**Background**

A rental firm lends companion robots to nursing homes and families for weeks at a time. The units get hard use: people lean on them, turn the head by hand and press the arms down. The firm needs a tabletop robot on a driven base, with a face on a display, a head that turns and nods, and two gesturing arms. It speaks, listens, gives medicine reminders and lets a carer look through its camera. It needs 2,000 a year.

**Goals**

- Drive at 0.25 m/s or more, turn on the spot, cross 5 mm mat edges, climb 1 in 12 ramps and stop at a table's edge.
- Turn the head 70° each way, 30° up and 20° down; keep its nod with the power off.
- Move the arms from 20° below level to 90° above, with 50 g in each hand.
- Run for 2.3 h between charges, at 7.4 V and 14 W on average.
- Survive a head or arm that is held or forced, and recover its position unaided.

**Constraints**

- At most 400 mm high in any pose, 280 × 280 mm with the arms level, and 3.5 kg.
- Loads, with the base held: 100 N down on the head, 50 N back on the face, 2 N m twisting the head, 50 N down on a hand, 20 N inward on the tail's side.
- Dry rooms at 10 to 35 °C.
- It takes the firm's 85 × 56 mm computer (holes 58 × 49 mm) and its 15 V, 2.5 A adaptor with a 5.5 × 2.1 mm plug.
- The battery comes out without opening the body; worn drives are exchanged with hand tools.
- The maker builds small electronic appliances. Its moulds may have side slides but no lifters, and assembly is by hand.

## Design

## What people do to it

Driving asks little; hands ask a lot. A 50 g payload and the arm's own 80 g need about 0.1 N m at the shoulder. A person pressing the fingertips with 50 N, 124 mm ahead of the shoulder axis, puts in 6.2 N m. So each joint gets a modest drive, a clutch that slips, and a hard stop that takes the person's load.

| Choice | Taken | Alternative | Why it loses |
|---|---|---|---|
| Ground contact | Two belts | Two driven wheels and a front castor | 50 N on a lowered hand acts about 100 mm outside the wheels' triangle: 5 N m against 1 N m of righting moment |
| Head turn | Motor beside a hollow neck | Servo on the neck's axis | It blocks the cable's way; the leads would wrap round the outside through 160° |
| Head support | Own bearings | Servo shaft alone | Leaning on the head puts about 190 N on that side |
| Overload | Ball clutches | Servo cut-out only | A cut-out can't stop a hand from driving the gears backwards |

A second castor would cure the tipping. But a 30 mm castor meets a 5 mm mat edge at 48°, and the belt's 75 mm front end meets it at 30°.

## Belts that spare the gearmotors

The belts stand 182 mm apart with 154.5 mm on the ground. At 3.5 kg and a friction of 0.7, turning on the spot needs 5.1 N per belt, and the ramp adds 1.4 N. At the sprocket's 27 mm pitch radius that is 0.18 N m; each gearmotor is rated at 0.3 N m. Its 115 rpm on a 17-tooth, 10 mm pitch sprocket gives 0.33 m/s.

A 688 bearing in an aluminium housing carries the drive shaft 1.5 mm from the belt's centre line, so most of the belt's tension bypasses the gearbox. The idler slides 4 mm to take up slack.

Edge sensors look down outside the belts, about 20 mm beyond each end of their flat run. Stopping from full speed in 20 mm takes 2.7 m/s².

## A neck with cables through it

The neck is an aluminium tube with a 14 mm bore, in two 6704 bearings. An 18-tooth pinion drives a 54-tooth gear, so the motor's 0.12 N m becomes 0.36 N m before losses. Bringing 0.6 kg at a 60 mm radius to 90°/s in 0.1 s takes 0.03 N m.

Three ball plungers couple gear and neck and slip at about 0.57 N m. A sensor reads the neck itself, so a slip loses no position. At 83° of pan, a 3 mm steel pin meets a lug on the torso frame. A 2 N m twist gives 79 N there, 157 MPa in the pin and 16 MPa at the lug's root.

The USB cable makes one loose turn under the neck. With 314 mm free, 80° of pan twists it 255° per metre; I specify a cable for 360.

## A head that can be leaned on

The head's 0.44 kg, about 40 mm above the tilt axis, needs 0.1 N m at 35°. With the power off, a 46 N spring on a felt ring drags 0.155 N m at a friction of 0.3 and holds it. The servo works against both, 0.26 N m, within its 0.5 N m rating. Its clutch slips at 0.72 N m.

A hollow trunnion round the servo's output carries the left bearing, so the servo's shaft carries torque only. The right bearing locates the head sideways.

100 N on the crown, up to 100 mm from the axis, is 10 N m. One of two 10 × 4.5 mm bars in the head frame, one for each end of the nod, lands on the yoke 40 mm above the axis with about 250 N. Taken as simply supported between the cheeks, a bar sees 45 MPa, which glass-filled nylon bears and ABS doesn't.

## Arms that give way

Each shoulder has a mini servo rated at 0.15 N m. A 27 N spring presses three balls into dimples, which slip at 0.33 N m, below the servo's 0.43 N m stall. The servo then runs gently to the hard stop to find its notch again. At the stop, 6.2 N m on a dog at 12.8 mm radius and 20 mm² gives 24 MPa.

The arms go down 26°, which leaves about 10 mm over the belt, and up 100°.

## Pieces and processes at 2,000 a year

This volume pays for moulds on every shell. Metal stays where fits, wear or loads need it.

| Pieces | Material | Process and what it asks |
|---|---|---|
| Tub, deck, rims, panels, torso, head, arms, hands, covers, battery hatch, computer tray, cable shelf, collar, neck socket and sleeve | ABS | Injection moulding; 2.4 mm torso and head walls, 0.6 to 3° draft |
| Torso frame, head frame, head shelf, bush carriers | PA6-GF30 | Injection moulding; bearing and bush seats get 0.5 mm of stock and are cut afterwards |
| Sprockets, idlers, road wheels, pan gear | Acetal | Injection moulding; all bores but the sprocket's are finished by cutting |
| Face window | PC | Injection moulding |
| Neck tube, motor plates, housings, hubs, clutch ring, horn, trunnion, spacer | Aluminium 6061-T6 | Turning, some milling and broaching |
| Tension sliders | Aluminium 6061-T6 | Milling |
| Axles, drive shafts, brake stem | Stainless 303 | Turning; hexagons and flats are milled |
| Yoke | Aluminium 5052-H32 | Laser cutting, two bends |
| Nut bars; brake plate | S235; stainless 304 | Laser cutting |
| Pinion; shoulder bushes | Brass C360; acetal | Turning; the pinion is hobbed |
| Springs | Stainless 304 | Coiling |
| Battery pad; friction washer | Foam; felt | Die cutting |
| Two circuit boards | FR4 | Board assembly |

Without lifters, tub and deck part on a slope through the idler and sprocket axes, and the rear of the head is two bonded halves.

## Power, leads and bought parts

A 7.4 V, 7 Ah pack charged to 8.26 V gives about 46 Wh; at 14 W that is 3.3 h. A 5 Ah pack of the same size would give 33 Wh, or 2.36 h, and only about 1.9 h once it had lost a fifth. A stop button cuts motors and servos but leaves the computer running.

I buy belts, gearmotors, servos, bearings, plungers, battery, display, camera and sensors. The servos' JST XH plugs don't fit the sensors' PH sockets.

## Building and opening it

The track drives go into the tub from the sides, then the motion board from above. The upper body is built on the deck, with the computer on a tray from below, plugged in while tipped back, and held by six screws. Shoulders, arms, yoke and head follow.

For service, two screws open the battery hatch. Panels and rims come off for the belts, and the upper body is tipped up to reach their tension screws. Arms and shoulder covers come off for the arm servos, whose plugs are reached behind the back cover.

## Check against the brief

| Target | Verdict |
|---|---|
| 0.25 m/s; turning; ramp | Met: 0.33 m/s; 0.18 of 0.3 N m before belt losses |
| Mat edge, table edge | To be tested; both depend on grip, the mat edge also on the track motors' limit of 0.3 N m |
| Head angles | Met: 80° each way for 70°, 35° up for 30°, 25° down for 20° |
| Nod held without power | To be tested; needs a felt friction of 0.2 |
| Arm angles, 50 g | Met up to 40°, and 26° down; above that, up to 100°, to be tested: the head must face ahead, and the gap to it is thin |
| 2.3 h at 14 W | Met: 46 Wh / 14 W = 3.3 h when new, and 46 Wh × 0.8 / 14 W = 2.6 h once the pack has lost a fifth; but charging takes two fifths longer than with 5 Ah |
| Forced joints recover | To be tested; clutches slip below motor stall |
| Size | Met: about 360 mm of 400 with the head raised; 233 wide and 240 long, of 280 each |
| 3.5 kg | Met on an estimate of 2.7 kg; to be weighed |
| Five loads | To be tested; the stops are calculated, the shells' screws and bonds still have to be |
| 10 to 35 °C | To be tested with the computer at full load |
| Computer, adaptor | Met: holes 58 × 49 mm, socket 5.5 × 2.1 mm; charging at 2 A and 8.26 V takes 16.5 W and the electronics about 11 W, of 37.5 W |
| Battery removal | Met: two screws, from below |
| Drive exchange | To be tested; the pan motor has too little headroom inside the torso to draw its 15 mm shaft, so head, arms and torso shell must come off first |

Three finger traps stay open. A raised arm passes the level head by about 4 mm, and less when it nods; the chin passes the collar by about 5 mm. A finger can be caught as these gaps close. The arm's clutch limits the pinch to 2.7 N at the fingertips, but the belts have no clutch and their ends are open. At 0.75 N m, which a gearmotor gives at 1.8 A, each would pull with 28 N; so the motors' current is limited to 0.72 A, which keeps them to the rated 0.3 N m, or 11 N. The tilt servo turns back 10° when its load reaches 0.4 N m, as a mere stop would leave the finger held; that is well below its clutch's 0.72 N m but above the 0.26 N m it needs. The pinch left at the chin and under the belt ends has to be measured. Wherever a finger can be hurt, the design must change before release: arms splayed further, chin or collar cut back, belt ends guarded.

design.py (build123d, millimetres) builds the pieces and their assembly, and ends with product, the parts list, where each made piece names the folder of its shop programs. Its other words: bodies: what moves as one, the first standing still; joins: how the copies of a body hold; joints: a tree, each at 0 in the pose drawn; couples: gears, screws, belts and cables; rolls: how it runs on the floor; cables: drawn only; order: each copy with the way it comes from, and how far; show: about six seconds of the product at work; along: threaded on before the wire is fixed; in_place: wound, tied or threaded where it sits; yearly: how many are made in a year; spec: the ratings, loads, sizes and flows of such a product; drives: what moves each axis; tools: tool points with their payload. Part 1 of 5:

FILE: design.py
import functools
import math
from bisect import bisect
from itertools import accumulate

from build123d import *


# x points to the robot's left, y to its rear. The base, torso and head shells are drawn about the floor point under the neck.
SIDES = (1, -1)
WALL = 2.4  # shells
TIE = 1.6  # bosses and ribs end this far under a shell's face
SEAM = 0.3
DRAFT, WALL_DRAFT, SEAT_DRAFT = 0.6, 1, 3  # degrees: ribs, bosses and bores; walls; the edges of covers and their seats
BLEND = 0.8  # radius at the roots of walls, ribs and bosses
GATE_FLAT = 0.3  # sinks a gate that lies in a seam
BOND_PLAY = 0.03  # bearings are bonded into the frames' bored seats
SLIP_FIT = 0.03  # off a pilot or hexagon that slides into metal
SEAT_STOCK = 0.5  # moulded on each side and on the floor of every seat that is bored or reamed
PILOT_29, PILOT_22 = 2.3, 1.7  # for thread-forming screws
CLEAR_M2, CLEAR_M25, CLEAR_M3, CLEAR_M4, COARSE_M3 = 2.4, 2.9, 3.4, 4.5, 3.6  # ISO 273
INSERT_M4, INSERT_M3, INSERT_M25, INSERT_DEPTH = 5, 4, 3.5, 6.5
HOOK_T, HOOK_W, HOOK_PLAY, HOOK_BARB, HOOK_NOSE, HOOK_RAMP, HOOK_SLOT = 1.2, 6, 0.15, 0.6, 2.4, 55, 2.6  # snap hooks, which let go up to a friction of 0.7
PRY_W, PRY_DEPTH = 8, 2  # notch for a blade in each snapped cover
GROOVE, PINHOLE = 0.6, 1.2
NOTCHES = 12  # of each overload clutch

# Tracks: endless timing belts 32 T10/500 with steel cords and a finely ribbed rubber backing; the teeth are cut back to a middle band, which guides the belt
TRACK_X, TRACK_W = 91, 32
FRONT_Y, REAR_Y, FRONT_R, REAR_R = -76, 78.5, 37.5, 31
BELT_T, TREAD_DEPTH, PITCH_DEPTH = 4.9, 0.15, 4
BELT_PITCH, BELT_LUGS, SPROCKET_TEETH = 10, 50, 17
LUG_W, LUG_H, LUG_ROOT, LUG_TIP = 10, 2.5, 5.3, 3.5  # T10 teeth
TREAD_ROWS, TREAD_GROOVE = 12, 1.8
DECK_SLOPE = 2 * math.degrees(math.atan((FRONT_R - REAR_R) / (REAR_Y - FRONT_Y)))
WHEEL_W, WHEEL_BORE, WHEEL_GROOVE_W, WHEEL_GROOVE_DEPTH = 24, 8, 11, 3
WHEEL_X = TRACK_X - WHEEL_W / 2
IDLER_D, IDLER_RIBS, WHEEL_HUB_D, WHEEL_WALL = 2 * (FRONT_R - BELT_T), 6, 12.4, 2.2
ROAD_WHEEL_D = 30
ROAD_AXLES = [(y, BELT_T + ROAD_WHEEL_D / 2) for y in (-22, 26)]
IDLER_AXLE, DRIVE_AXLE = (FRONT_Y, FRONT_R), (REAR_Y, REAR_R)
AXLES = [IDLER_AXLE, *ROAD_AXLES]
AXLE_X, AXLE_LENGTH, AXLE_D, AXLE_FLANGE_D, AXLE_FLANGE = 72, 36, 7.92, 12, 6.8
AXLE_GROOVE_Z, AXLE_GROOVE_W, AXLE_GROOVE_D = 31.2, 0.8, 6  # DIN 6799 clip
AXLE_STUD, AXLE_RELIEF_D, AXLE_RELIEF, AXLE_M3_DEPTH, AXLE_KEY, AXLE_KEY_LENGTH = 10, 2.9, 1.5, 6, 7, 3  # an M4 stud, and a hexagon for a nut driver
TENSION_TRAVEL, TENSION_SLOT, TENSION_RISE, TENSION_LUG_Y = 4, (FRONT_Y + 1, FRONT_R), 7, -92
SLIDER_LOW, SLIDER_HIGH, SLIDER_W, SLIDER_T, SLIDER_CORNER = -6, 12, 14, 6, 1.5

# Base
BASE_HALF, BASE_WALL, FLOOR_T, FLOOR_Z, SPLIT_Z, DECK_DROP = 73, 3, 2.5, 9, 37.5, 1
PAD_X = 68.5  # inner face of the side wall at the idler and the drive
THIN_WALL_Y = (-62, 40)  # between them
DECK_POSTS = [(s * x, y) for x, y in ((54, -92), (62, 10), (56, 54)) for s in SIDES]
DECK_POST_Z, DECK_SCREW_Z = 36, 33
BAY_Y, BATTERY, BAY_ROOF_Z, BATTERY_PAD, BATTERY_PAD_CORNER = -32, (76, 68, 20), 35.4, (60, 50, 5), 4
HATCH, HATCH_Y = (86, 112, 3), -24
HATCH_SCREWS = [(0, HATCH_Y + t * 50) for t in (-1, 1)]
BATTERY_LEAD_X, BATTERY_LEAD_Z, BATTERY_PLUG, WELL_W, WELL_END_Y = -26, 24, (12, 8.5, 16.5), 18, 28  # a mated three-pin JST VH pair and its well
RANGE_SENSORS, RANGE_SENSOR_Z, RANGE_SCREW, RANGE_EYE = [(s * 12, -98) for s in SIDES], 20, 7.5, 6
BOARD_T, BOARD_CORNER, PLUG_H = 1.6, 3, 6
MOTION_BOARD, MOTION_BOARD_Z = (110, 84), 41
MOTION_HOLES = [(s * 42, t * 36) for s in SIDES for t in SIDES]
MOTION_SOCKETS = {
    "battery": (-26, 35), "switch": (-12, 35), "stop": (0, 35), "charger": (10, 35), "computer": (26, 35),
    "left motor": (50, 22), "right motor": (-50, 22), "left rear edge": (50, 7), "right rear edge": (-50, 7), "left front edge": (50, -3), "right front edge": (-50, -3),
    "left range": (12, -37), "right range": (-12, -37), "speaker": (29, -37),
    "left shoulder": (37, 24), "right shoulder": (25.5, 24), "tilt": (14, 24), "pan motor": (50, -14), "pan sensor": (50, -25)}
PLATFORM_Z, HARNESS_HOLE, HARNESS_HOLE_D = 76, (0, 40), 25
SWITCH_PAD, SWITCH_PAD_Y, SWITCH_PAD_Z, PANEL_T = (66, 21), 80, 68, 2
ROCKER_X, STOP_X, JACK_X = -18, 4, 22

# Track drive: 25 mm gearmotor with a 4 mm D-shaft, a 7 mm pilot and two M3 holes 17 apart
MOTOR_D, MOTOR_PILOT, MOTOR_HOLES, MOTOR_SHAFT_D, MOTOR_SHAFT = 25, 7, [(0, 8.5), (0, -8.5)], 4, 12
PLATE_D, PLATE_T, PLATE_LIP, PLATE_SEAT = 44, 2, 1.5, 41  # the lip centres the bearing housing on the motor's pilot
HOUSING_HOLES = [(17.5 * math.cos(math.radians(a)), 17.5 * math.sin(math.radians(a))) for a in (60, 180, 300)]
HOUSING_FLANGE, HOUSING_NOSE_D, HOUSING_LENGTH, HOUSING_BORE, HOUSING_RECESS_D, HOUSING_SEAT = 3, 28, 17, 13.5, 23.5, 15.99
BEARING_688, BEARING_6704, BEARING_625 = (8, 10.6, 16, 5), (20, 22.5, 27, 4), (5, 8.5, 16, 5)  # bore, inner ring, outside, width
SHAFT_X, SHAFT_COLLAR_D, SHAFT_COLLAR, SHAFT_LENGTH, SHAFT_BORE_DEPTH = 76, 10.5, 11, 24.7, 10
SHAFT_SET_Z, SHAFT_HEXAGON, SHAFT_HEXAGON_Z, SHAFT_M4_DEPTH = 5, 7, 15.8, 8.5
KEY_HOLE, KEY_HOLE_Z = 4, SHAFT_X + SHAFT_SET_Z - BASE_HALF - PLATE_T  # in the housing, over the set screw
# Sprocket hub: the end screw, at 2 N m, clamps hub, inner ring and collar metal to metal. The hexagon alone bears the peak torque at 9 MPa on three flats
DRIVE_HUB_X, DRIVE_HUB_D, DRIVE_HUB_LENGTH, DRIVE_HUB_SOCKET = BASE_HALF + PLATE_T + HOUSING_LENGTH, 12, 12, 9
DRIVE_FLANGE_D, DRIVE_FLANGE, SPROCKET_WEB, SPROCKET_BOLT_R, SPROCKET_BOLTS = 28, 4.5, 3, 11, 3
DRIVE_FLANGE_Z = WHEEL_X + WHEEL_W - SPROCKET_WEB - DRIVE_HUB_X

# Side rims and panels: ovals as (y, z, radius) of the front and the rear end
RIM_X, RIM_WEB, RIM_FACE_X, PANEL_X = 108, 2, 113.5, 111.9
RIM_EDGE = ((FRONT_Y, 39.5, 35), (REAR_Y, 33.5, 29))
RIM_FACE = ((-74, 40, 30.5), (REAR_Y, 33.5, 24.5))
PANEL_EDGE = ((-69, 39, 25), (79, 31.5, 18))
PANEL_HOOKS, PANEL_CATCH_X = [(-36, 57.5, 1), (30, 51, 1), (2, 17.5, -1)], 100  # y, z and the way the barb points
PRY_NOTCH = (14, 13.5)
# A post close before the sprocket holds the rim's tail; when that is pushed in, a greased ring bears on the sprocket's hub and keeps it off the belt
RIM_POST, RIM_POST_D, THRUST_RING, THRUST_GAP = (46, 38), 11, (8.8, 13), 0.2
RIM_RIB, RIM_RIB_ENDS = (1.6, 3), [RIM_POST, (36, 21), (88, 15.5), (76, 50)]
# The edge sensors look down from the rims, outside the tracks and about 20 beyond each end of their lower runs
EDGE_SENSORS, EDGE_SENSOR_Z, EDGE_BOARD, EDGE_EYE, EDGE_SCREW, EDGE_POD_X = (-97, 98), 17, (13, 7, 1), (4, 6, 3.6), 7, 116
EDGE_LEAD_ENDS, EDGE_LEAD_W, DUCT_AT, DUCT_BORE = ((-84, 49), (84, 43)), 5, (-5, 47), 10  # their plugs pass slots and duct

# Torso and head: control rows of (z, half width, front y, back y, widest y, fullness in front, fullness behind)
TORSO = [(60, 65, -93, 67, -5, 3.5, 4.5), (88, 64.5, -88, 66.5, -4, 3.5, 4.5), (115, 64, -77, 65, -2, 3.5, 4.5), (145, 60, -68, 61, 1, 3.3, 4),
         (168, 55, -53, 54, 3, 2.9, 3.5), (178, 44, -30, 44, 6, 2.5, 3), (179, 18, -6, 22, 8, 2, 2)]
HEAD = [(195, 7, -26, -6, -16, 2, 2), (196, 22, -48, 12, -17, 2, 2.1), (209, 44, -72, 39, -18, 2.4, 2.4), (230, 61, -83, 68, -16, 3.2, 3.2),
        (260, 69, -82, 85, -12, 3.5, 4.5), (285, 69, -79, 87, -8, 3.4, 4.6), (308, 64, -76, 80, -4, 2.9, 4.3), (324, 53, -72, 63, -6, 2.5, 3.3),
        (335, 33, -71, 44, -20, 2.6, 2.4), (347, 23, -70, -18, -46, 3.6, 2), (348, 11, -63, -42, -53, 3, 2)]
FOOT_Z, FOOT_ROUND, PLINTH_LAP = 70.5, 1.5, 3
PLINTH, PLINTH_T = (82, 61, -85, 63, -4, 3.5, 4.5), 2
TORSO_POSTS = [(s * x, y, z) for x, y, z in ((38, -66, 111), (44, 46, 134)) for s in SIDES]
COLLAR_EDGE = [(0, 34, 178), (20, 28, 178), (28, 10, 178), (28.5, -15, 178), (31, -38, 172), (30, -51, 164), (19, -61.5, 153), (0, -65.5, 148)]
COLLAR_MOUTH = [(0, 27, 179), (16, 22, 179), (24.5, 6, 179), (25, -18, 178), (24.5, -35, 174), (20.5, -45, 170), (12, -50.5, 167), (0, -52.5, 166)]
COLLAR_LEAN, COLLAR_SPAN = 15, (138, 184)  # its edges lean out, so that they meet the chest less sharply
COLLAR_T, COLLAR_STEP, SOCKET_DEPTH, SOCKET_UNDER, SOCKET_FLARE = 2.9, 1.2, 3, 5, 16
SHOULDER_MOUTH = [(36, -31, 39.5, 122.5, 168.5, 22), (70, -34, 42.5, 119.5, 184.5, 31)]  # x, front, back, bottom, top and corner of the funnel that holds a shoulder cover
BACK_COVER, BACK_COVER_Z, BACK_LUG_Y = (60, 66, 10), 125, 48
BACK_RAIL = (19, 33, 3.8, 109)  # from x to x, thickness and lower end
BACK_SCREWS = [(s * 23, BACK_COVER_Z + t * 11) for s in SIDES for t in SIDES]  # over their lugs a finger reaches the shoulder servos' sockets
SPEAKER_Y, SPEAKER_Z, SPEAKER_LEAN, SPEAKER_D = -74.5, 113, 20, 32
PETAL, PETAL_AT = (3.9, 5.7), (-5, -6.8)
COMPUTER_Y, STANDOFF_H = -27.5, 6
COMPUTER_HOLES = [(s * 24.5, y) for s in SIDES for y in (-39, 19)]  # 58 x 49 pattern of an 85 x 56 single-board computer
TRAY_HALF, TRAY_FRONT, TRAY_BACK, TRAY_T, TRAY_LUG, OPENING_BACK = 29.5, -71, -3, 2.5, 9, 19
TRAY_SCREWS = [(s * 35, y) for s in SIDES for y in (-51, -5.5)]
TIE_BAR, TIE_BAND = (10, 2), (2.5, 1)  # width and thickness of an anchor's bar and of a cable tie
LOOP_TRAY, LOOP_Z, LOOP_TRAY_T, LOOP_FENCE = (35.5, -38, 31), 101.5, 2, 4  # half width, front and back of the shelf for the neck's slack loop
LOOP_FRONT, LOOP_RIGHT, LOOP_BACK = -30, -26, 23
LOOP_SCREWS = [(s * 38.5, y) for s in SIDES for y in (-24, 12)]
DECK_TIE, HEAD_TIE = (29.5, 34, LOOP_Z), (-13, -24.5, 291)

# Torso frame and pan drive
FRAME_LEGS, FRAME_Z, FRAME_T, BARREL_D, PAN_TOP_Z = [(s * 40, t * 35) for s in SIDES for t in SIDES], 128, 3, 33, 165
MODULE, GEAR_TEETH, PINION_TEETH, BACKLASH = 0.8, 54, 18, 0.08
PINION_Y = MODULE * (GEAR_TEETH + PINION_TEETH) / 2
GEAR_BORE, GEAR_FACE, GEAR_NOSE_D, GEAR_LENGTH = 20.05, 7, 22.5, 9
GEAR_WEB, GEAR_RECESS = 3.6, (25, 37)
GEAR_Z = FRAME_Z - GEAR_LENGTH
# Pan clutch: the gear runs free on the neck tube. Three plungers of 8.6 N in a ring under it slip at 0.57 N m, which is 0.19 at the gearmotor
PAN_DETENT_R, PAN_DETENT_D, PAN_PLUNGER, PAN_PLUNGER_ANGLES = 15.5, 4.2, (6, 6, 1, 5), (30, 150, 270)  # body, its length, its rim and its ball
RING_D, RING_T, RING_FLAT, RING_GAP = 40, 6, 17.5, 1.2
RING_Z = GEAR_Z - RING_GAP - RING_T
PINION_Z, PINION_HUB_D, PINION_HUB, PINION_FACE, PINION_SET_Z = 114.5, 10, 4.5, 7, 2.7
PAN_MOTOR_Z, PAN_MOTOR_D, PAN_MOTOR_PILOT, PAN_MOTOR_HOLES, PAN_SHAFT_D, PAN_SHAFT = 130, 16, 6, [(5.5, 0), (-5.5, 0)], 3, 15
PAN_RANGE, OVERRUN = 80, 3  # pan and shoulders meet their hard stops this far past their ranges
STOP_PIN_R, STOP_PIN_D, STOP_PIN_HOLE, STOP_PIN_LENGTH, STOP_LUG = 13, 3, 2.95, 14, (23.5, 27.5, 10)
TUBE_Z, TUBE_D, TUBE_BORE, TUBE_UPPER_D, TUBE_FLANGE_D, TUBE_FLANGE, TUBE_LENGTH = 109, 20, 14, 24, 36, 5, 99
TUBE_GROOVE_D, TUBE_GROOVE_W, TUBE_GROOVE_Z = 19, 1.3, 1.5  # DIN 471 clip
NECK_LEADS, NECK_GRIP_Z = (-2.5, 2), 201  # x of the tilt servo's lead and of the USB lead
NECK_SCREWS = [(s * 9, t * 11.5) for s in SIDES for t in SIDES]
PAN_SENSOR_X = 24.5
NECK_D, NECK_Z, HOOD_R, HOOD_T, HOOD_W, HOOD_ENDS = 42, 171, 37, 2.2, 43, (-98, 127)

# Shoulders and arms
SHOULDER_Z, BALL_X, BALL_R, WRIST_R, ARM_LENGTH, ARM_SPLAY, ARM_WALL = 147, 73, 18, 10.2, 79, 17, 2
# A lowered hand stays about 10 over its track. A raised arm passes beside the head; the controller keeps the head facing ahead while an arm is over 40 degrees up
ARM_PITCH, ARM_UP, ARM_DOWN = {1: 10, -1: 0}, 100, 26
MINI_SERVO = (32.4, 16.8, 19, 9, 8, [(-11, 0), (27, 0)])  # length, width, depth under and over the ears' seat, offset from the shaft, holes
MINI_SERVO_X, EAR_T = 36, 2.5
SPLINE_TEETH, SPLINE_D, SPLINE_ROOT, SPLINE_LENGTH = 24, 5.9, 5.4, 4  # servo spline
SERVO_BOSS_D, SERVO_BOSS, SERVO_SOCKET, SERVO_SOCKET_RISE = 14.95, 3, (8, 4.5, 2), 5  # round the shaft, and in the far end of the case
CARRIER_X, CARRIER_T, CARRIER_HALF, CARRIER_D, CARRIER_END_X, CARRIER_NOSE_D, CARRIER_SEAT_X = 45.5, 2.5, 12, 29, 59, 19.6, 41
CARRIER_SCREWS, CARRIER_RAIL, CARRIER_SCREW_X = [(13.5, t * 11.7) for t in SIDES], (-6, 10, 3), 42  # front, back and width of the rails that they hold on the frame
COVER_HOOKS, COVER_HOOK_STEP = [(y, t) for y in (-17, 22) for t in SIDES], 49.2
BUSH_BORE, BUSH_SEAT, BUSH_D, BUSH_LENGTH, BUSH_FLANGE_D, BUSH_FLANGE = 12, 15, 15.06, 13, 17, 1
HUB_X, HUB_D, HUB_JOURNAL, HUB_FLANGE_D, HUB_FLANGE, HUB_STEM_D, HUB_LENGTH, HUB_SOCKET = 46, 11.85, 13.3, 22, 3, 8, 31.5, 5.5
# Shoulder clutch: three greased acetal balls under 27 N slip at 0.33 N m, and drop into the next dimple
DETENT_R, DETENT_D, DETENT_BALL, DETENT_BALLS, DETENT_GAP = 8.5, 3.4, 4, 3, 0.3
# Shoulder stop: a dog on the arm's sleeve meets one on the carrier with 20 mm2; 50 N on the fingertips gives 25 MPa there
ARM_SLEEVE, ARM_DOG, DOG_X, DOG_PLAY = (22.6, 28.6), 120, (49, 56), 0.4  # bore and outside, its dog's width in degrees, root and tip of the carrier's dog
SPRING_D, SPRING_WIRE, SPRING_FITTED, SPRING_FREE, SPRING_COILS, SPRING_BORE = 11.5, 1.2, 11, 17.5, 4, 12.6
CLUTCH_X = HUB_X + HUB_JOURNAL + HUB_FLANGE + DETENT_GAP - BALL_X  # the arm's clutch face, from the shoulder's centre
ARM_PINS, ARM_PIN_D = (26, 62), 2.4  # along the arm
WRIST_SINK, WRIST_TAPER, WRIST_FLAT, WRIST_WALL = 12, 7.5, 8, (8.5, 11)  # the wrist is a cone with a flat, bonded in the hand's heel and in a cross wall
HAND = [(-14.5, 0, 6), (13.5, 0, 7), (10.5, -34, 14), (-21, -51, 5.2), (-26.5, -41, 5.2), (-5.5, -28.5, 5), (-11.5, -13, 12)]  # x, y and radius of each corner
THUMB = [(-3, -12), (-27, -18.5), (-29, -10), (-5, -2.5)]
HAND_ROLL, HAND_LOW, HAND_HIGH, THUMB_LOW, HAND_SEAM = 19, -12.5, 19.5, 6.5, ((3.5, -33), (-19.5, -45.5))
HAND_ROUND, CAP_ROUND, THUMB_ROUND, THUMB_CORNER, HAND_WALL, HAND_SPLIT = 4.8, 3.6, 3.2, 3.8, 2, 15.5

# Tilt drive: standard servo of 40 x 20 with holes on 48 x 10. Its axis lies ahead of the neck's, so that the chin clears the collar at every angle of pan
TILT_Y, TILT_Z, TILT_UP, TILT_DOWN, TILT_OVERRUN = -8, 235, 35, 25, 1.5
TILT_SERVO = (40, 20, 27, 10, 10, [(x, s * 5) for x in (-14, 34) for s in SIDES])
# Tilt clutch: two plungers of 24 N in the head frame sit in the horn's notches, and slip at 0.72 N m
HORN_D, HORN_STEM_D, HORN_STEM, HORN_LENGTH, HORN_SOCKET, HORN_SCREW_Z, HORN_WELL_D = 22, 14, 8.4, 16.5, 5.5, 8, 6.5
HORN_COAT_ROOM = 0.03  # on the spline's diameters, for the hard anodising
HORN_NOTCH_Z, HORN_NOTCH_R, HORN_NOTCH_ROOT = 10.8, 9.2, 1  # square notches: where they begin, the radius of their apex and their root's rounding
TILT_PLUNGER, TILT_PLUNGER_X, TILT_PLUNGER_R, PLUNGER_INSERT = (8, 16, 4.5), 43.5, 11.2, (9, 12)  # thread, length and ball
YOKE_Z, YOKE_T, YOKE_BEND, YOKE_HALF, YOKE_FRONT, YOKE_BACK, YOKE_TALL, YOKE_SHORT = 210, 2, 2, 19, -28, 16, 68, 41
YOKE_CORNER, YOKE_WINDOW_PLAY, YOKE_TAPER, YOKE_STOP = 2, 0.5, (40, 56), 16  # over the taper the tall leg narrows to this far from the axis
# Tilt stops: two bars of the head frame land flat on the tall leg's edges, beside the trunnion's bearing; 100 N on the crown gives up to 250 N and 40 MPa there
TILT_BAR, TILT_BAR_RISE = (10, 4.5), 38.7  # depth and height, and how far over the axis they begin
# A hollow trunnion on the yoke carries the head's left bearing, so that the servo's shaft takes torque only
TRUNNION_D, TRUNNION_BORE, TRUNNION_BODY, TRUNNION_SHOULDER, TRUNNION_LENGTH = 40, 15, 10.5, 12, 18.8
TRUNNION_SCREWS, TRUNNION_SEAT, TRUNNION_WELL = [(15, 0), (-15, 0)], 7, 6
TRUNNION_SLOT = (TILT_SERVO[1] + 2 * SEAM, TILT_SERVO[3] - SERVO_BOSS + SEAM)
TRUNNION_BEARING_X, HORN_ROOM_X, HORN_ROOM_D = YOKE_HALF + TRUNNION_SHOULDER, 35.5, 29.5
SPIRAL_RING_D, SPIRAL_RING_T = 22.8, 1.15  # it has no lugs, and so touches the inner ring only
NUT_BAR, NUT_BAR_CORNER, NUT_BAR_HOLES = (18, 7, 3), 2, [(5, 0), (-5, 0)]
CLINCH_M5, CLINCH_M3 = (5, 6.4, 8.7, 2), (3, 4.2, 6.3, 1.5)  # self-clinching nuts: thread, hole, body and its height
# The pivot screw is tightened to 3 N m; its 3 kN press the spacer's foot on the yoke with 22 MPa
SPACER_D, SPACER_BORE, SPACER_LENGTH, SPACER_NOSE = 15.5, 5.2, 4, 0.8
PIVOT_FLOOR_X = YOKE_HALF + SPACER_LENGTH + BEARING_625[3]
# Tilt brake: a spring of 46 N and 3 N/mm presses a keyed plate on hard felt. It drags 0.16 N m, which holds the unpowered head; 0.5 of scatter or wear changes that by 3%
FELT_D, FELT_BORE, FELT_T, FELT_X, BRAKE_PLATE_T, BRAKE_PLAY = 28, 17, 2, PIVOT_FLOOR_X + 3, 1.5, 0.2
BRAKE_SPRING_D, BRAKE_WIRE, BRAKE_FITTED, BRAKE_FREE, BRAKE_COILS = 20, 1.6, 12, 27, 3
STEM_D, STEM_FLATS, STEM_NOSE, STEM_FLANGE_D, STEM_FLANGE, STEM_WELL_D, STEM_SCREW_Z = 16, 12, 3.5, 21, 1.5, 9, 6
STEM_SPRING_Z = FELT_X + FELT_T + BRAKE_PLATE_T + BRAKE_FITTED - PIVOT_FLOOR_X
CHEEK_X, CHEEK_T, FRAME_SHIFT = 36, 3, 0.5  # the frame is lowered this far to the right, so that the spacer clears the yoke
CHEEK = [(-40, 219), (5, 219), (56, 271), (56, 284), (-13, 284), (-15, 315), (-27, 315), (-42, 298), (-55, 298), (-55, 242)]
CHEEK_WAIST = [(-80, 254.5), (-54.8, 254.5), (-44, 256.8), (-37, 223.5), (-29, 223.5), (-26.5, TILT_Z), (10.5, TILT_Z), (23.7, 262.8), (34.7, 262.3), (50, 277), (80, 277)]  # the cheeks' inner faces are drafted from this line
SHELF_SCREWS, SHELF_T = [(s * 39.5, y) for s in SIDES for y in (8, 40)], 2.5
FACE_SCREWS = [(-20, 310), (-33, 223.5)]
SHELF_Z, HEAD_BOARD, HEAD_BOARD_Y, HEAD_BOARD_Z = 284, (64, 52), 16, 291
HEAD_HOLES = [(s * 28, t * 22) for s in SIDES for t in SIDES]
HEAD_SOCKETS = {
    "computer": (-15, -21), "display": (0, -21), "camera": (15, -21),
    "left microphone": (27.5, -11), "right microphone": (-27.5, -11), "left lamp": (27.5, 0), "right lamp": (-27.5, 0)}

# Head shells and face
# The face's opening narrows toward the back, so that it meets the skin squarely
FACE_FRONT = [(0, 345), (18, 344.5), (31, 344.5), (41, 344.5), (51, 340), (60.5, 332.5), (63, 317), (61.5, 298), (61, 280), (60.5, 260), (56, 242.5), (45, 230.5), (30, 224), (0, 220)]
FACE_BACK = [(0, 340.5), (15, 339), (20.5, 334), (27.5, 330), (37.5, 324), (45, 318), (50, 310.5), (52.5, 298), (52.5, 280), (51.5, 260), (48, 246.5), (41, 235.5), (29, 227.5), (0, 223)]
FACE_FRONT_Y, FACE_BACK_Y, BROW_SEAM_Z = -84, -42, 303
HEAD_SEAM = [(-34, 188), (-44, 230), (-54, 259), (-51, 285), (-42, 302), (-30, 312), (-10, 316), (22, 314.5), (50, 308.5), (95, 295)]
SEAM_X = 58  # the seam has this line there, and leans by the draft of the rear halves
SLOT_W, SLOT_WALL, SLOT_PLAY, FINGER, CHIN_ROOF = HOOD_W + 2, 1.3, 0.8, 12, (222.8, 224.4)
TRIM_SHIFT, TRIM_END_Z, LIP_SHIFT, LIP_ROOT, LIP_UNDER = (-2.4, 3.4), 254, (-3.5, 5), (3, -4), 4.2  # lip
EAR_AT, EAR_D, EAR_GAP, EAR_FLOOR_X, EAR_FLOOR_T, EAR_POST_X = (40, 275.5), 51, 0.7, 57.5, 2.5, 52
EAR_SCREWS, EAR_HOOK_R, EAR_CATCH_X = [(EAR_AT[0] + s * 10, EAR_AT[1]) for s in SIDES], 17, 48
WINDOW, WINDOW_Z, WINDOW_T = (96, 70, 15), 272, 2.3
DISPLAY, DISPLAY_Z, DISPLAY_Y, DISPLAY_MASK = (97, 58, 8), 270, -55.5, (88, 53.5, 3)
DISPLAY_HOLES = [(s * 44.5, t * 25) for s in SIDES for t in SIDES]
CAMERA_Z, POD_D, POD_Y, LENS_D = 322.5, 27, -77.5, 12
CAMERA_Y, CAMERA_HOLES = -56, [(10.5, 0), (-10.5, 0)]
BROW_SLOT, BROW_SLOT_Y, BROW_SLOT_Z = (29, 3.4), -71, 338.8
PEAK, PEAK_Y, PEAK_DRAFT = [(17.5, 342.5), (17.5, 325), (8, 315)], -76, 12  # half the face of the peak that hoods the camera
BROW_LINE, BROW_LINE_Z = (114, 57, 16), 282
CROWN_PINHOLE, CHEEK_PINHOLE = (31, -18), (-58, 243)
BEZEL_SCREWS, BEZEL_Y, LUG_T = [(s * 20.5, 229) for s in SIDES], -58, 3
CROWN_SCREWS, CROWN_POST_Z, CROWN_HOOK_Y, CROWN_HOOK_T, CROWN_HOOK_STEP = [(s * 13, 47) for s in SIDES], 312, (-13.5, -7.5), 1.4, 315
BROW_TAB_X, BROW_TAB_H, CHIN_TAB_X = 43, 8, 39.5
HOLLOW, HOLLOW_AT, HOLLOW_WAY = (20, 12), (32.5, -71.5, 324.5), (24, 7, -11)  # half length and radius, centre and axis of the scoop at each side of the peak
LAMP_AT, LAMP_RECESS, LAMP_Y, MICROPHONE_AT, MICROPHONE_Y = (10, 227.5), (8.5, 10.5, 4), -69, (31, 230.5), -66


# Sketch and feature helpers

def sin(degrees):
    return math.sin(math.radians(degrees))


def cos(degrees):
    return math.cos(math.radians(degrees))


def tan(degrees):
    return math.tan(math.radians(degrees))


AXES = {"X": (Plane.YZ, Vector(1, 0, 0)), "Y": (Plane.XZ, Vector(0, 1, 0)), "Z": (Plane.XY, Vector(0, 0, 1))}


def pad(axis, start, end, outline, mode=Mode.ADD):
    """Extrudes an outline along an axis. Outlines are drawn in (y, z) for X, in (x, z) for Y and in (x, y) for Z."""
    plane, way = AXES[axis]
    extrude([Pos(way * min(start, end)) * (plane * face) for face in outline.faces()], abs(end - start), dir=way, mode=mode)


def drafted(axis, root, tip, outline, at=None, angle=DRAFT):
    """Extrusions that narrow from root to tip. They have the outline's size at the root, or at another level."""
    plane, way = AXES[axis]
    neutral = Plane(way * (root if at is None else at), z_dir=way * (tip - root))
    prisms = [Solid.extrude(Pos(way * root) * (plane * face), way * (tip - root)) for face in outline.faces()]
    return [prism.draft([side for side in prism.faces() if abs(side.normal_at().dot(way)) < 0.5], neutral, angle) for prism in prisms]


def post(*shape, **draft):
    add(drafted(*shape, **draft))


def cored(*shape, **draft):
    add(drafted(*shape, **draft), mode=Mode.SUBTRACT)


def taper_to(*shape, **draft):
    add(drafted(*shape, **draft), mode=Mode.INTERSECT)


def blend(builder, wanted):
    """Rounds the sharp inside corners that are wanted."""
    part, sides = builder.part.solid(), {}
    for face in part.faces():
        for edge in filter(wanted, face.edges()):
            sides.setdefault(edge, []).append(face.normal_at(edge @ 0.5))
    fillet([edge for edge, ways in sides.items() if ways[0].dot(ways[-1]) < 0.9 and part.is_inside(edge @ 0.5 + (ways[0] - ways[-1]) * 0.02)], BLEND)


def at_level(z):
    return lambda edge: all(abs((edge @ t).Z - z) < 0.01 for t in (0, 0.5, 1))


def lying_on(outline):
    """For edges in the face that an outline in (y, z) sweeps along x."""
    line = outline.outer_wire()
    return lambda edge: all(line.distance_to(((edge @ t).Y, (edge @ t).Z)) < 0.01 for t in (0, 0.5, 1))


def pocket(axis, start, end, outline):
    pad(axis, start, end, outline, Mode.SUBTRACT)


def trim_to(axis, start, end, outline):
    pad(axis, start, end, outline, Mode.INTERSECT)


def circles(d, spots=((0, 0),)):
    with BuildSketch() as sketch:
        with Locations(*spots):
            Circle(d / 2)
    return sketch.sketch


def rectangles(width, height, radius=0, spots=((0, 0),)):
    with BuildSketch() as sketch:
        with Locations(*spots):
            RectangleRounded(width, height, radius) if radius else Rectangle(width, height)
    return sketch.sketch


def span(u0, u1, v0, v1, radius=0):
    return rectangles(abs(u1 - u0), abs(v1 - v0), radius, [((u0 + u1) / 2, (v0 + v1) / 2)])


def slots(length, width, spots):
    with BuildSketch() as sketch:
        with Locations(*spots):
            SlotOverall(length, width)
    return sketch.sketch


def polygon(corners, radius=0):
    with BuildSketch() as sketch:
        with BuildLine():
            Polyline(*corners, close=True)
        make_face()
        if radius:
            fillet(sketch.vertices(), radius)
    return sketch.sketch


def band(start, end, width):
    """A slot with its round ends on two points."""
    with BuildSketch() as sketch:
        SlotCenterPoint((Vector(start) + Vector(end)) / 2, end, width)
    return sketch.sketch


def sector(inner, outer, middle, half, centre=(0, 0)):
    """Part of a ring, half degrees to each side of middle."""
    fan = [(2 * outer * cos(middle + t * half), 2 * outer * sin(middle + t * half)) for t in (-1, -0.5, 0, 0.5, 1)]
    return (circles(2 * outer, [centre]) - circles(2 * inner, [centre])) & polygon(shifted([(0, 0), *fan], *centre))


def polar(radius, angles):
    return [(radius * cos(a), radius * sin(a)) for a in angles]


def round_of(count):
    return [k * 360 / count for k in range(count)]


def dimples(radius, d, z, way):
    """A ring of square cones in the face at z, which looks along way."""
    with Locations(*(Plane((x, y, z), z_dir=(0, 0, way)) for x, y in polar(radius, round_of(NOTCHES)))):
        Cone(0, d / 2, d / 2, align=(Align.CENTER, Align.CENTER, Align.MAX), mode=Mode.SUBTRACT)


def ball_rise(ball, mouth):
    """How far outside a face a ball's centre lies in a square dimple."""
    return ball / 2 / sin(45) - mouth / 2


def nodded(y, z, tilt):
    """The point of the head that lies at (y, z) from the tilt axis when the head is tilted."""
    return TILT_Y + y * cos(tilt) + z * sin(tilt), TILT_Z + z * cos(tilt) - y * sin(tilt)


def turned(corners, mode=Mode.ADD):
    """Revolves a half section of (radius, z) about Z."""
    revolve(Plane.XZ * polygon(corners).face(), Axis.Z, mode=mode)


def shifted(spots, du, dv):
    return [(u + du, v + dv) for u, v in spots]


def mirrored(spots):
    return [(s * u, v) for u, v in spots for s in SIDES]


def symmetric(half, grow=0, paced_as=None):
    """A smooth closed outline through half its points, which start and end on the centre line. Outlines of one loft are paced alike."""
    whole = lambda spots: [Vector(u, v) for u, v in spots + [(-u, v) for u, v in spots[-2::-1]]]
    wide, low, high = max(u for u, _ in half), min(v for _, v in half), max(v for _, v in half)
    points = whole([(u * (1 + grow / wide), v + grow * (2 * v - low - high) / (high - low)) for u, v in half])
    pace = whole(paced_as) if paced_as else points
    return Face(Wire(Edge.make_spline(points[:-1], periodic=True, parameters=[0, *accumulate((b - a).length for a, b in zip(pace, pace[1:]))])))


def oval_line(front, rear, grow=0):
    """The line round two wheels of (y, z, radius). It starts under the rear one and runs up its back."""
    (a, ra), (b, rb) = [(Vector(y, z), r + grow) for y, z, r in (front, rear)]
    along, lean = (b - a).normalized(), math.degrees(math.acos((ra - rb) / (b - a).length))
    up, down = along.rotate(Axis.Z, lean), along.rotate(Axis.Z, -lean)
    return Wire([Edge.make_three_point_arc(b + down * rb, b + along * rb, b + up * rb), Edge.make_line(b + up * rb, a + up * ra),
                 Edge.make_three_point_arc(a + up * ra, a - along * ra, a + down * ra), Edge.make_line(a + down * ra, b + down * rb)])


def oval(front, rear, grow=0):
    return Face(oval_line(front, rear, grow))


def track_oval(depth):
    return oval((*IDLER_AXLE, FRONT_R), (*DRIVE_AXLE, REAR_R), -depth)


def d_section(d, flat):
    return circles(d) - span(flat, d, -d, d)


def two_flats(d, flats):
    return circles(d) & rectangles(flats, 2 * d)


def hexagon(flats):
    with BuildSketch() as sketch:
        RegularPolygon(flats / 2, 6, major_radius=False)
    return sketch.sketch


def spline_corners(play=0):
    radii = ((SPLINE_D + play) / 2, (SPLINE_ROOT + play) / 2)
    return [(radii[k % 2] * cos(k * 180 / SPLINE_TEETH), radii[k % 2] * sin(k * 180 / SPLINE_TEETH)) for k in range(2 * SPLINE_TEETH)]


def gear_outline(teeth):
    """Involute teeth of 20 degrees, the first on +X."""
    pitch = MODULE * teeth / 2
    base, tip, root = pitch * cos(20), pitch + MODULE, pitch - 1.25 * MODULE
    involute = lambda r: math.degrees(math.tan(math.acos(base / r)) - math.acos(base / r)) if r > base else 0
    half = lambda r: math.degrees((math.pi * MODULE / 2 - BACKLASH) / (2 * pitch)) + involute(pitch) - involute(r)
    point = lambda r, a: Vector(r * cos(a), r * sin(a))
    flank, edges = (root, pitch - 0.2 * MODULE, tip), []
    for middle in (k * 360 / teeth for k in range(teeth)):
        edges += [Edge.make_three_point_arc(*(point(r, middle - half(r)) for r in flank)),
                  Edge.make_three_point_arc(*(point(tip, middle + t * half(tip)) for t in (-1, 0, 1))),
                  Edge.make_three_point_arc(*(point(r, middle + half(r)) for r in flank[::-1])),
                  Edge.make_three_point_arc(*(point(root, middle + a) for a in (half(root), 180 / teeth, 360 / teeth - half(root))))]
    return Face(Wire(edges))


def hook_section(root, catch, edge, way, thickness=HOOK_T, step=None):
    """A snap hook in (x, v) that reaches in from root. Its barb points to way and lies with a ramp behind an edge at (catch, edge), so that it holds and can be prised off.
    From root to step it stands out as far as the barb."""
    face, back, crest, tip = edge - way * HOOK_PLAY, edge - way * (HOOK_PLAY + thickness), edge + way * HOOK_BARB, catch - HOOK_NOSE
    ramp = lambda rise: catch - HOOK_PLAY - rise / tan(HOOK_RAMP)
    foot = [(root, crest + way * (root - step) * tan(DRAFT)), (step, crest), (step - 1, face)] if step else [(root, face)]
    return polygon([*foot, (ramp(-HOOK_PLAY), face), (ramp(HOOK_BARB), crest), (ramp(HOOK_BARB) - 0.3, crest), (tip, face - way * 0.3), (tip, back), (root, back - way * (root - tip) * tan(DRAFT))])


def deck_tie_seat():
    return Plane(DECK_TIE, x_dir=(1, 0, 0), z_dir=(0, 0, 1))


def head_tie_seat():
    return Plane(HEAD_TIE, x_dir=(-1, 0, 0), z_dir=(0, -1, 0))


def other_hand(part):
    with BuildPart() as twin:
        add(part)
        mirror(about=Plane.YZ, mode=Mode.REPLACE)
    return twin.part


# Lofted skins

def evenly(items, count, step, mix):
    run = [0, *accumulate(step(a, b) for a, b in zip(items, items[1:]))]
    spots = [(bisect(run, s := run[-1] * k / (count - 1)) - 1, s) for k in range(1, count - 1)]
    return [items[0], *(mix(items[i], items[i + 1], (s - run[i]) / (run[i + 1] - run[i])) for i, s in spots), items[-1]], run[-1]


def section(z, half, front, back, widest, full_front, full_back, lean=0):
    """A level outline. Fullness 2 is an ellipse, 5 nearly square. Its back falls away from the centre plane by lean, the draft of halves that part there."""
    fine = []
    for angle in range(181):
        across, along = abs(sin(angle)), -cos(angle)
        depth, full = (widest - front, full_front) if along < 0 else (back - widest, full_back)
        reach = (across ** full + abs(along) ** full) ** (-1 / full)
        fine.append(Vector(half * reach * across, widest + depth * reach * along - tan(lean) * half * reach * across * max(along, 0) ** 8, z))
    points, run = evenly(fine, 13, lambda a, b: (b - a).length, lambda a, b, t: a + (b - a) * t)
    side = Edge.make_spline(points, [Vector(run / 12, 0, 0), Vector(-1, tan(lean), 0) * (run / 12)], parameters=list(range(13)), scale=False)
    return Wire([side, side.mirror(Plane.YZ)])


def skin(rows, depth, count, open_foot=False, lean=0):
    """The body that the control rows span, or the one that lies depth under its face."""
    mix = lambda a, b, t: tuple(u + (v - u) * t for u, v in zip(a, b))
    for _ in range(4):
        rows = [rows[0], *(mix(a, b, t) for a, b in zip(rows, rows[1:]) for t in (0.25, 0.75)), rows[-1]]
    rows, _ = evenly(rows, count, lambda a, b: math.dist(a[:4], b[:4]), mix)
    wide, front, back, low, high = max(r[1] for r in rows), min(r[2] for r in rows), max(r[3] for r in rows), rows[0][0], rows[-1][0]
    inward = lambda v, a, b, first=depth: v + first - (first + depth) * (v - a) / (b - a)
    return Solid.make_loft([section(inward(r[0], low, high, -depth if open_foot else depth), inward(r[1], -wide, wide), *(inward(y, front, back) for y in r[2:5]), *r[5:], lean) for r in rows])


@functools.cache
def torso(depth=0):
    return skin(TORSO, depth, 13, open_foot=True)


@functools.cache
def head(depth=0):
    return skin(HEAD, depth, 19, lean=WALL_DRAFT)


def layer(body, outer, inner, within):
    """The part of a skin between two depths that lies within a solid."""
    with BuildPart() as patch:
        add(within)
        add(body(outer), mode=Mode.INTERSECT)
        add(body(inner), mode=Mode.SUBTRACT)
    return patch.part


def under_foot(rise=0):
    """All that lies under the torso's foot, which is parallel to the deck."""
    fall = 120 * math.tan(math.radians(DECK_SLOPE))
    return polygon([(-120, FOOT_Z + rise + fall), (120, FOOT_Z + rise - fall), (120, 0), (-120, 0)])


# Base

def under_split():
    """All that lies under the joint of tub and deck, which runs through the idler's and the sprocket's axes."""
    height = lambda y: FRONT_R + (y - FRONT_Y) * (REAR_R - FRONT_R) / (REAR_Y - FRONT_Y)
    return polygon([(-160, height(-160)), (160, height(160)), (160, -40), (-160, -40)])


def bay_outline(grow):
    return rectangles(BATTERY[0] + 2 * grow, BATTERY[1] + 2 * grow, 1 + grow, [(0, BAY_Y)])


def battery_well():
    """The pack's plug and the bend of its wires come out with it through this."""
    return drafted("Z", FLOOR_Z, BATTERY_LEAD_Z + 8, span(BATTERY_LEAD_X - WELL_W / 2, BATTERY_LEAD_X + WELL_W / 2, BAY_Y, WELL_END_Y, 2), angle=SEAT_DRAFT)


def tub_side_holes(s):
    """For the gearmotor, the inserts, the edge sensors' leads and the idler's stud."""
    through = circles(MOTOR_D + 0.7, [DRIVE_AXLE]) + circles(INSERT_M3, [*shifted(HOUSING_HOLES, *DRIVE_AXLE), RIM_POST]) + circles(DUCT_BORE, [DUCT_AT])
    return [*drafted("X", s * BASE_HALF, s * (PAD_X - 1), through + slots(CLEAR_M4 + TENSION_TRAVEL, CLEAR_M4, [TENSION_SLOT])),
            *drafted("X", s * BASE_HALF, s * (AXLE_X - AXLE_STUD - 1), circles(INSERT_M4, ROAD_AXLES), at=s * (AXLE_X - 4))]


def range_windows():
    return drafted("Y", -120, RANGE_SENSORS[0][1] - 5, slots(11, 7, [(x, RANGE_SENSOR_Z + RANGE_EYE) for x, _ in RANGE_SENSORS]), at=-110, angle=SEAT_DRAFT)

def make_chassis_tub():
    inner_x, floor_top, hatch_top, slider_x = BASE_HALF - BASE_WALL, FLOOR_Z + FLOOR_T, FLOOR_Z + HATCH[2], PAD_X - SLIDER_T / 2
    board_posts, range_screws, draw_z = shifted(MOTION_HOLES, 0, BAY_Y), shifted(RANGE_SENSORS, 0, RANGE_SCREW), FRONT_R + TENSION_RISE
    inset = DECK_DROP + FLOOR_T
    nose_y, tail_y = FRONT_Y - FRONT_R + inset, REAR_Y + REAR_R - inset
    with BuildPart() as tub:
        pad("X", -BASE_HALF, BASE_HALF, ((track_oval(DECK_DROP) & under_split()) + track_oval(DECK_DROP + FLOOR_T + SEAM)) & span(-120, 120, FLOOR_Z, 80))
        for half, ends in ((PAD_X, (-120, 120)), (inner_x, THIN_WALL_Y)):
            with BuildPart(mode=Mode.SUBTRACT) as room:
                post("Z", 80, floor_top, span(-half, half, *ends), at=floor_top)
                trim_to("X", -BASE_HALF, BASE_HALF, track_oval(inset) + polygon([(nose_y, FRONT_R), (tail_y, REAR_R), (tail_y, 90), (nose_y, 90)]))
                fillet([edge for edge in room.edges() if abs(edge.center().X) > half - 1 and edge.center().Z < 79], BLEND)
        for s in SIDES:
            # Bosses of the road wheels' axles, cored from below
            for y, z in ROAD_AXLES:
                post("Z", floor_top, z + 5, span(s * (AXLE_X - AXLE_STUD), s * (inner_x + 1), y - 5, y + 5))
                cored("Z", FLOOR_Z, z - 4.5, rectangles(6, 6, 1, [(s * (inner_x - 2.8), y)]))
            # The tension slider runs on two ribs, and its draw screw lies in a fork
            with BuildPart():
                post("Z", floor_top, FRONT_R + SLIDER_LOW - 0.2, rectangles(SLIDER_T + 2, 1.6, 0, [(s * (slider_x + 1), TENSION_SLOT[0] + t * 4) for t in SIDES]), at=FRONT_R + SLIDER_LOW)
                post("Z", floor_top, draw_z + 4.5, span(s * (slider_x - 4), s * (PAD_X + 1), TENSION_LUG_Y, TENSION_LUG_Y + 3), at=draw_z)
                trim_to("X", -BASE_HALF, BASE_HALF, track_oval(DECK_DROP + TIE))
            pocket("Y", TENSION_LUG_Y - 1, TENSION_LUG_Y + 4, band((s * slider_x, draw_z), (s * slider_x, draw_z + 8), CLEAR_M3))
            add(tub_side_holes(s), mode=Mode.SUBTRACT)
            pocket("X", s * AXLE_X, s * BASE_HALF, circles(AXLE_FLANGE_D + 0.3, ROAD_AXLES) + slots(AXLE_FLANGE_D + 0.3 + TENSION_TRAVEL, AXLE_FLANGE_D + 0.3, [TENSION_SLOT]))
        # Battery bay, and posts for the deck and the motion board
        pad("Z", floor_top, hatch_top + 2, rectangles(HATCH[0] + 5, HATCH[1] + 5, 8.5, [(0, HATCH_Y)]))
        post("Z", floor_top, BAY_ROOF_Z + 2, bay_outline(3))
        blend(tub, at_level(hatch_top + 2))
        post("Z", floor_top, hatch_top + INSERT_DEPTH + 1.5, circles(9, HATCH_SCREWS))
        post("Z", floor_top, SPLIT_Z, circles(11.5, DECK_POSTS))
        post("Z", floor_top, MOTION_BOARD_Z, circles(7.5, board_posts))
        cored("Z", FLOOR_Z, BAY_ROOF_Z, bay_outline(0.9))
        blend(tub, at_level(BAY_ROOF_Z))
        blend(tub, lambda edge: at_level(floor_top)(edge) and (edge.is_closed or abs(edge.center().X) < HATCH[0] / 2 + 5) and edge.center().Y > FRONT_Y - 10)
        pocket("Z", FLOOR_Z, hatch_top, rectangles(HATCH[0] + 2 * SEAM, HATCH[1] + 2 * SEAM, 6 + SEAM, [(0, HATCH_Y)]))
        cored("Z", hatch_top, hatch_top + INSERT_DEPTH, circles(INSERT_M3, HATCH_SCREWS))
        cored("Z", MOTION_BOARD_Z, MOTION_BOARD_Z - 9, circles(PILOT_29, board_posts))
        cored("Z", FLOOR_Z, MOTION_BOARD_Z - 11, circles(3.8, board_posts))
        add(battery_well(), mode=Mode.SUBTRACT)
        # The deck's pillars are hollow
        cored("Z", FLOOR_Z, DECK_SCREW_Z, circles(7.5, DECK_POSTS))
        pocket("Z", DECK_SCREW_Z, DECK_POST_Z, circles(COARSE_M3, DECK_POSTS))
        pocket("Z", DECK_POST_Z, SPLIT_Z, circles(9, DECK_POSTS))
        # Seats and windows of the range sensors
        with BuildPart():
            post("Z", floor_top, RANGE_SENSOR_Z, rectangles(4.6, 10.5, 2, shifted(RANGE_SENSORS, 0, 4.75)), at=RANGE_SENSOR_Z)
            trim_to("X", -BASE_HALF, BASE_HALF, track_oval(DECK_DROP + TIE))
        cored("Z", RANGE_SENSOR_Z, RANGE_SENSOR_Z - 7, circles(PILOT_22, range_screws) + circles(2.3, shifted(RANGE_SENSORS, 0, 2)))
        add(range_windows(), mode=Mode.SUBTRACT)
    return tub.part


def tray_lugs(grow=0):
    return slots(2 * TRAY_SCREWS[0][0] + TRAY_LUG + 2 * grow, TRAY_LUG + 2 * grow, [(0, y) for _, y in TRAY_SCREWS[:2]])


def tray_opening(grow=0):
    return span(-TRAY_HALF - 0.5 - grow, TRAY_HALF + 0.5 + grow, TRAY_FRONT - 0.5 - grow, OPENING_BACK + grow, 2 + grow)


def switch_pad(grow=0):
    return rectangles(SWITCH_PAD[0] + 2 * grow, SWITCH_PAD[1] + 2 * grow, 5 + grow, [(0, SWITCH_PAD_Y)])


def make_cable_shelf():
    """The neck's leads lie on it in one loose turn, which opens and closes as the head pans. It has vents over the computer, and holes under the pan motor's screws."""
    (half, front, back), (tie_x, tie_y, _) = LOOP_TRAY, DECK_TIE
    under, outline = LOOP_Z - LOOP_TRAY_T, lambda inset: span(inset - half, half - inset, front + inset, back - inset, 4 - inset)
    ears = slots(2 * LOOP_SCREWS[0][0] + 6, 6, [(0, y) for _, y in LOOP_SCREWS[:2]])
    anchor = rectangles(TIE_BAR[0], 10, 0, [(tie_x, tie_y - 2)]) + rectangles(TIE_BAR[0] + 1.6, 1.6, 0, [(tie_x, tie_y + 3.3)])
    with BuildPart() as shelf:
        post("Z", LOOP_Z, LOOP_Z + LOOP_FENCE, outline(0) - outline(1.3))
        pocket("Z", LOOP_Z, LOOP_Z + LOOP_FENCE, rectangles(TIE_BAR[0] + 6, 20, 0, [(tie_x, tie_y)]))
        pad("Z", under, LOOP_Z, outline(0) + ears + anchor)
        pocket("Z", under, LOOP_Z, rectangles(2.4, 22, 1, [(4 * k, front + 14) for k in range(-3, 4)]) + circles(4, shifted(PAN_MOTOR_HOLES, 0, PINION_Y - 2)) + circles(CLEAR_M25, LOOP_SCREWS))
    return shelf.part


def plinth(inset):
    top, half, front, back, *shape = PLINTH
    return Solid.make_loft([section(z, half + grow, front - grow, back + grow, *shape) for z in (55, top) for grow in [(top - z) * tan(WALL_DRAFT) * (-1 if inset else 1) - inset]], ruled=True)


def make_deck():
    rim_top, towers = PLATFORM_Z + FLOOR_T, [*TORSO_POSTS, *((x, y, PLATFORM_Z) for x, y in FRAME_LEGS)]
    with BuildPart() as deck:
        pad("X", -BASE_HALF - 1, BASE_HALF + 1, track_oval(DECK_DROP) - under_split())
        taper_to("Z", REAR_R - 2, 80, span(-BASE_HALF, BASE_HALF, -120, 120))
        # Plinth that locates the torso's skirt
        with BuildPart():
            add(plinth(0))
            add(plinth(PLINTH_T), mode=Mode.SUBTRACT)
            trim_to("X", -BASE_HALF, BASE_HALF, under_foot(PLINTH_LAP))
        on_top = lying_on(track_oval(DECK_DROP))
        blend(deck, on_top)
        # Posts for the torso, its frame and the cable shelf, and the switch pad
        for x, y, z in TORSO_POSTS:
            post("Z", 55, z, circles(9.6, [(x, y)]), at=z)
        post("Z", 55, PLATFORM_Z + 1.5, circles(11.4, FRAME_LEGS), at=PLATFORM_Z)
        for x, y, _ in TORSO_POSTS[2:]:
            post("Z", 55, PLATFORM_Z + 1, band((x, y), min(FRAME_LEGS, key=lambda leg: math.dist(leg, (x, y))), 4.6), at=PLATFORM_Z)
        post("Z", 55, LOOP_Z - LOOP_TRAY_T, circles(4.4, LOOP_SCREWS), at=LOOP_Z)
        post("Z", 50, SWITCH_PAD_Z, switch_pad(), at=SWITCH_PAD_Z, angle=WALL_DRAFT)
        # A rim round the opening through which the computer goes in from below on its tray
        post("Z", 55, rim_top, tray_opening(2.2), at=PLATFORM_Z)
        post("Z", 55, rim_top, tray_lugs(SEAM + 2.2), at=PLATFORM_Z)
        post("Z", rim_top, PLATFORM_Z + INSERT_DEPTH + 1.5, circles(8, TRAY_SCREWS))
        blend(deck, lambda edge: not edge.is_closed and abs(edge.center().Y - HARNESS_HOLE[1]) > HARNESS_HOLE_D / 2 and on_top(edge))
        pocket("X", -BASE_HALF, BASE_HALF, track_oval(DECK_DROP + FLOOR_T))
        cored("Z", 50, rim_top, tray_opening(), at=PLATFORM_Z)
        cored("Z", 50, PLATFORM_Z, tray_lugs(SEAM), at=PLATFORM_Z)
        cored("Z", PLATFORM_Z, PLATFORM_Z + INSERT_DEPTH, circles(INSERT_M3, TRAY_SCREWS))
        for x, y, z in towers:
            cored("Z", 50, z - 3, circles(6.4, [(x, y)]), at=z - 3)
            pocket("Z", z - 3, z, circles(COARSE_M3, [(x, y)]))
        pocket("Z", PLATFORM_Z, PLATFORM_Z + 2, circles(8 + 2 * SEAM, FRAME_LEGS))
        cored("Z", LOOP_Z - LOOP_TRAY_T, LOOP_Z - 9, circles(PILOT_22, LOOP_SCREWS))
        pocket("Z", 50, PLATFORM_Z, circles(HARNESS_HOLE_D, [HARNESS_HOLE]))
        cored("Z", 50, SWITCH_PAD_Z - PANEL_T, switch_pad(-1.8), at=SWITCH_PAD_Z, angle=WALL_DRAFT)
        pocket("Z", 60, SWITCH_PAD_Z, rectangles(19.2, 12.9, 0, [(ROCKER_X, SWITCH_PAD_Y)]) + circles(12.3, [(STOP_X, SWITCH_PAD_Y)]) + circles(8.3, [(JACK_X, SWITCH_PAD_Y)]))
        # Hollow posts down to the tub
        with BuildPart():
            post("Z", 80, DECK_POST_Z, circles(8, DECK_POSTS), at=DECK_POST_Z)
            trim_to("X", -BASE_HALF, BASE_HALF, track_oval(DECK_DROP + TIE))
            cored("Z", DECK_POST_Z, 80, circles(INSERT_M3, DECK_POSTS))
        blend(deck, lying_on(track_oval(DECK_DROP + FLOOR_T)))
    return deck.part


def make_computer_tray():
    posts = shifted(COMPUTER_HOLES, 0, COMPUTER_Y)
    with BuildPart() as tray:
        pad("Z", PLATFORM_Z - TRAY_T, PLATFORM_Z, span(-TRAY_HALF, TRAY_HALF, TRAY_FRONT, TRAY_BACK, 2) + tray_lugs() - span(-19, 19, -43, -15, 5) - circles(CLEAR_M3, TRAY_SCREWS))
        post("Z", PLATFORM_Z - TRAY_T, PLATFORM_Z - INSERT_DEPTH - 1.5, circles(7.5, posts))
        cored("Z", PLATFORM_Z, PLATFORM_Z - INSERT_DEPTH, circles(INSERT_M25, posts))
    return tray.part


def make_battery_hatch():
    with BuildPart() as hatch:
        pad("Z", 0, HATCH[2], rectangles(*HATCH[:2], 6))
        chamfer(hatch.edges().group_by(Axis.Z)[-1], 0.5)
        with Locations(Plane.XY.reverse()):
            with Locations(*shifted(HATCH_SCREWS, 0, -HATCH_Y)):
                CounterSinkHole(CLEAR_M3 / 2, 3.36, counter_sink_angle=90)
        pocket("Z", 0, 1.2, slots(20, 5, [(0, 38)]))
    return hatch.part


def make_battery_pad():
    with BuildPart() as foam:
        pad("Z", 0, BATTERY_PAD[2], rectangles(*BATTERY_PAD[:2], BATTERY_PAD_CORNER))
    return foam.part


def make_track():
    pitch_line = oval_line((*IDLER_AXLE, FRONT_R), (*DRIVE_AXLE, REAR_R), -PITCH_DEPTH)
    first = math.pi / 2 * (REAR_R - PITCH_DEPTH) / BELT_PITCH  # a tooth lies straight behind the sprocket
    stations = lambda phase: [Plane(pitch_line.position_at(t), x_dir=pitch_line.tangent_at(t), z_dir=(0, 0, 1)) for t in ((first + k + phase) / BELT_LUGS % 1 for k in range(BELT_LUGS))]
    inside = BELT_T - PITCH_DEPTH
    lug = polygon([(-LUG_ROOT / 2, 0), (LUG_ROOT / 2, 0), (LUG_ROOT / 2, inside), (LUG_TIP / 2, inside + LUG_H), (-LUG_TIP / 2, inside + LUG_H), (-LUG_ROOT / 2, inside)])
    grooves = [(k / TREAD_ROWS - 0.5) * TRACK_W for k in range(1, TREAD_ROWS)]
    tread = [(-TRACK_W / 2, 0), *((x + t * TREAD_GROOVE / 2, 0 if t else TREAD_DEPTH) for x in grooves for t in (-1, 0, 1)), (TRACK_W / 2, 0)]
    with BuildPart() as track:
        loft([Plane.YZ.offset(x) * track_oval(depth) for x, depth in tread], ruled=True)
        pocket("X", -TRACK_W / 2, TRACK_W / 2, track_oval(BELT_T))
        pad("X", -LUG_W / 2, LUG_W / 2, Sketch([place * lug.face() for place in stations(0)]))
    return track.part


def make_sprocket():
    """Countersunk screws hold its web on the hub's flange without play. The gaps for the belt's teeth are open toward the tub."""
    rim, web, bore, crown, inside = REAR_R - BELT_T, WHEEL_W - SPROCKET_WEB, (DRIVE_HUB_D + SEAM) / 2, (WHEEL_W + WHEEL_GROOVE_W) / 2, 21.6
    root, tread = rim - LUG_H - 0.3, lambda z: (rim - abs(z - crown) * tan(DRAFT), z)
    gap = polygon([(root, -LUG_TIP / 2 - 0.2), (rim + 0.5, -LUG_ROOT / 2 - 0.4), (rim + 0.5, LUG_ROOT / 2 + 0.4), (root, LUG_TIP / 2 + 0.2)])
    with BuildPart() as sprocket:
        turned([(inside, 0), tread(0), tread(crown), tread(WHEEL_W - 0.6), (rim - 0.6, WHEEL_W), (bore, WHEEL_W), (bore, web + 0.4), (bore + 0.4, web), (inside - web * tan(DRAFT), web)])
        cored("Z", 0, crown, Sketch([gap.face().rotate(Axis.Z, angle) for angle in round_of(SPROCKET_TEETH)]), at=WHEEL_W / 2)
        with Locations((0, 0, WHEEL_W)), PolarLocations(SPROCKET_BOLT_R, SPROCKET_BOLTS):
            CounterSinkHole(CLEAR_M3 / 2, 3.36, counter_sink_angle=90)
        pocket("Z", web, WHEEL_W, circles(6, HOUSING_HOLES))
    return sprocket.part


def make_sprocket_hub():
    """Drawn from the face that bears on the inner ring."""
    core, nose, r, flange, under = SHAFT_HEXAGON / 2, BEARING_688[1] / 2, DRIVE_HUB_D / 2, DRIVE_FLANGE_D / 2, DRIVE_FLANGE_Z - DRIVE_FLANGE
    with BuildPart() as hub:
        turned([(core + 0.6, 0), (nose, 0), (nose, under), (flange, under), (flange, DRIVE_FLANGE_Z), (r, DRIVE_FLANGE_Z), (r, DRIVE_HUB_LENGTH - 0.3), (r - 0.3, DRIVE_HUB_LENGTH),
                (CLEAR_M4 / 2, DRIVE_HUB_LENGTH), (CLEAR_M4 / 2, DRIVE_HUB_SOCKET + 1.25), (core, DRIVE_HUB_SOCKET + 0.5), (core, 0.6)])
        pocket("Z", 0, DRIVE_HUB_SOCKET, hexagon(SHAFT_HEXAGON))
        pocket("Z", under, DRIVE_FLANGE_Z, circles(3, polar(SPROCKET_BOLT_R, round_of(SPROCKET_BOLTS))))
    return hub.part
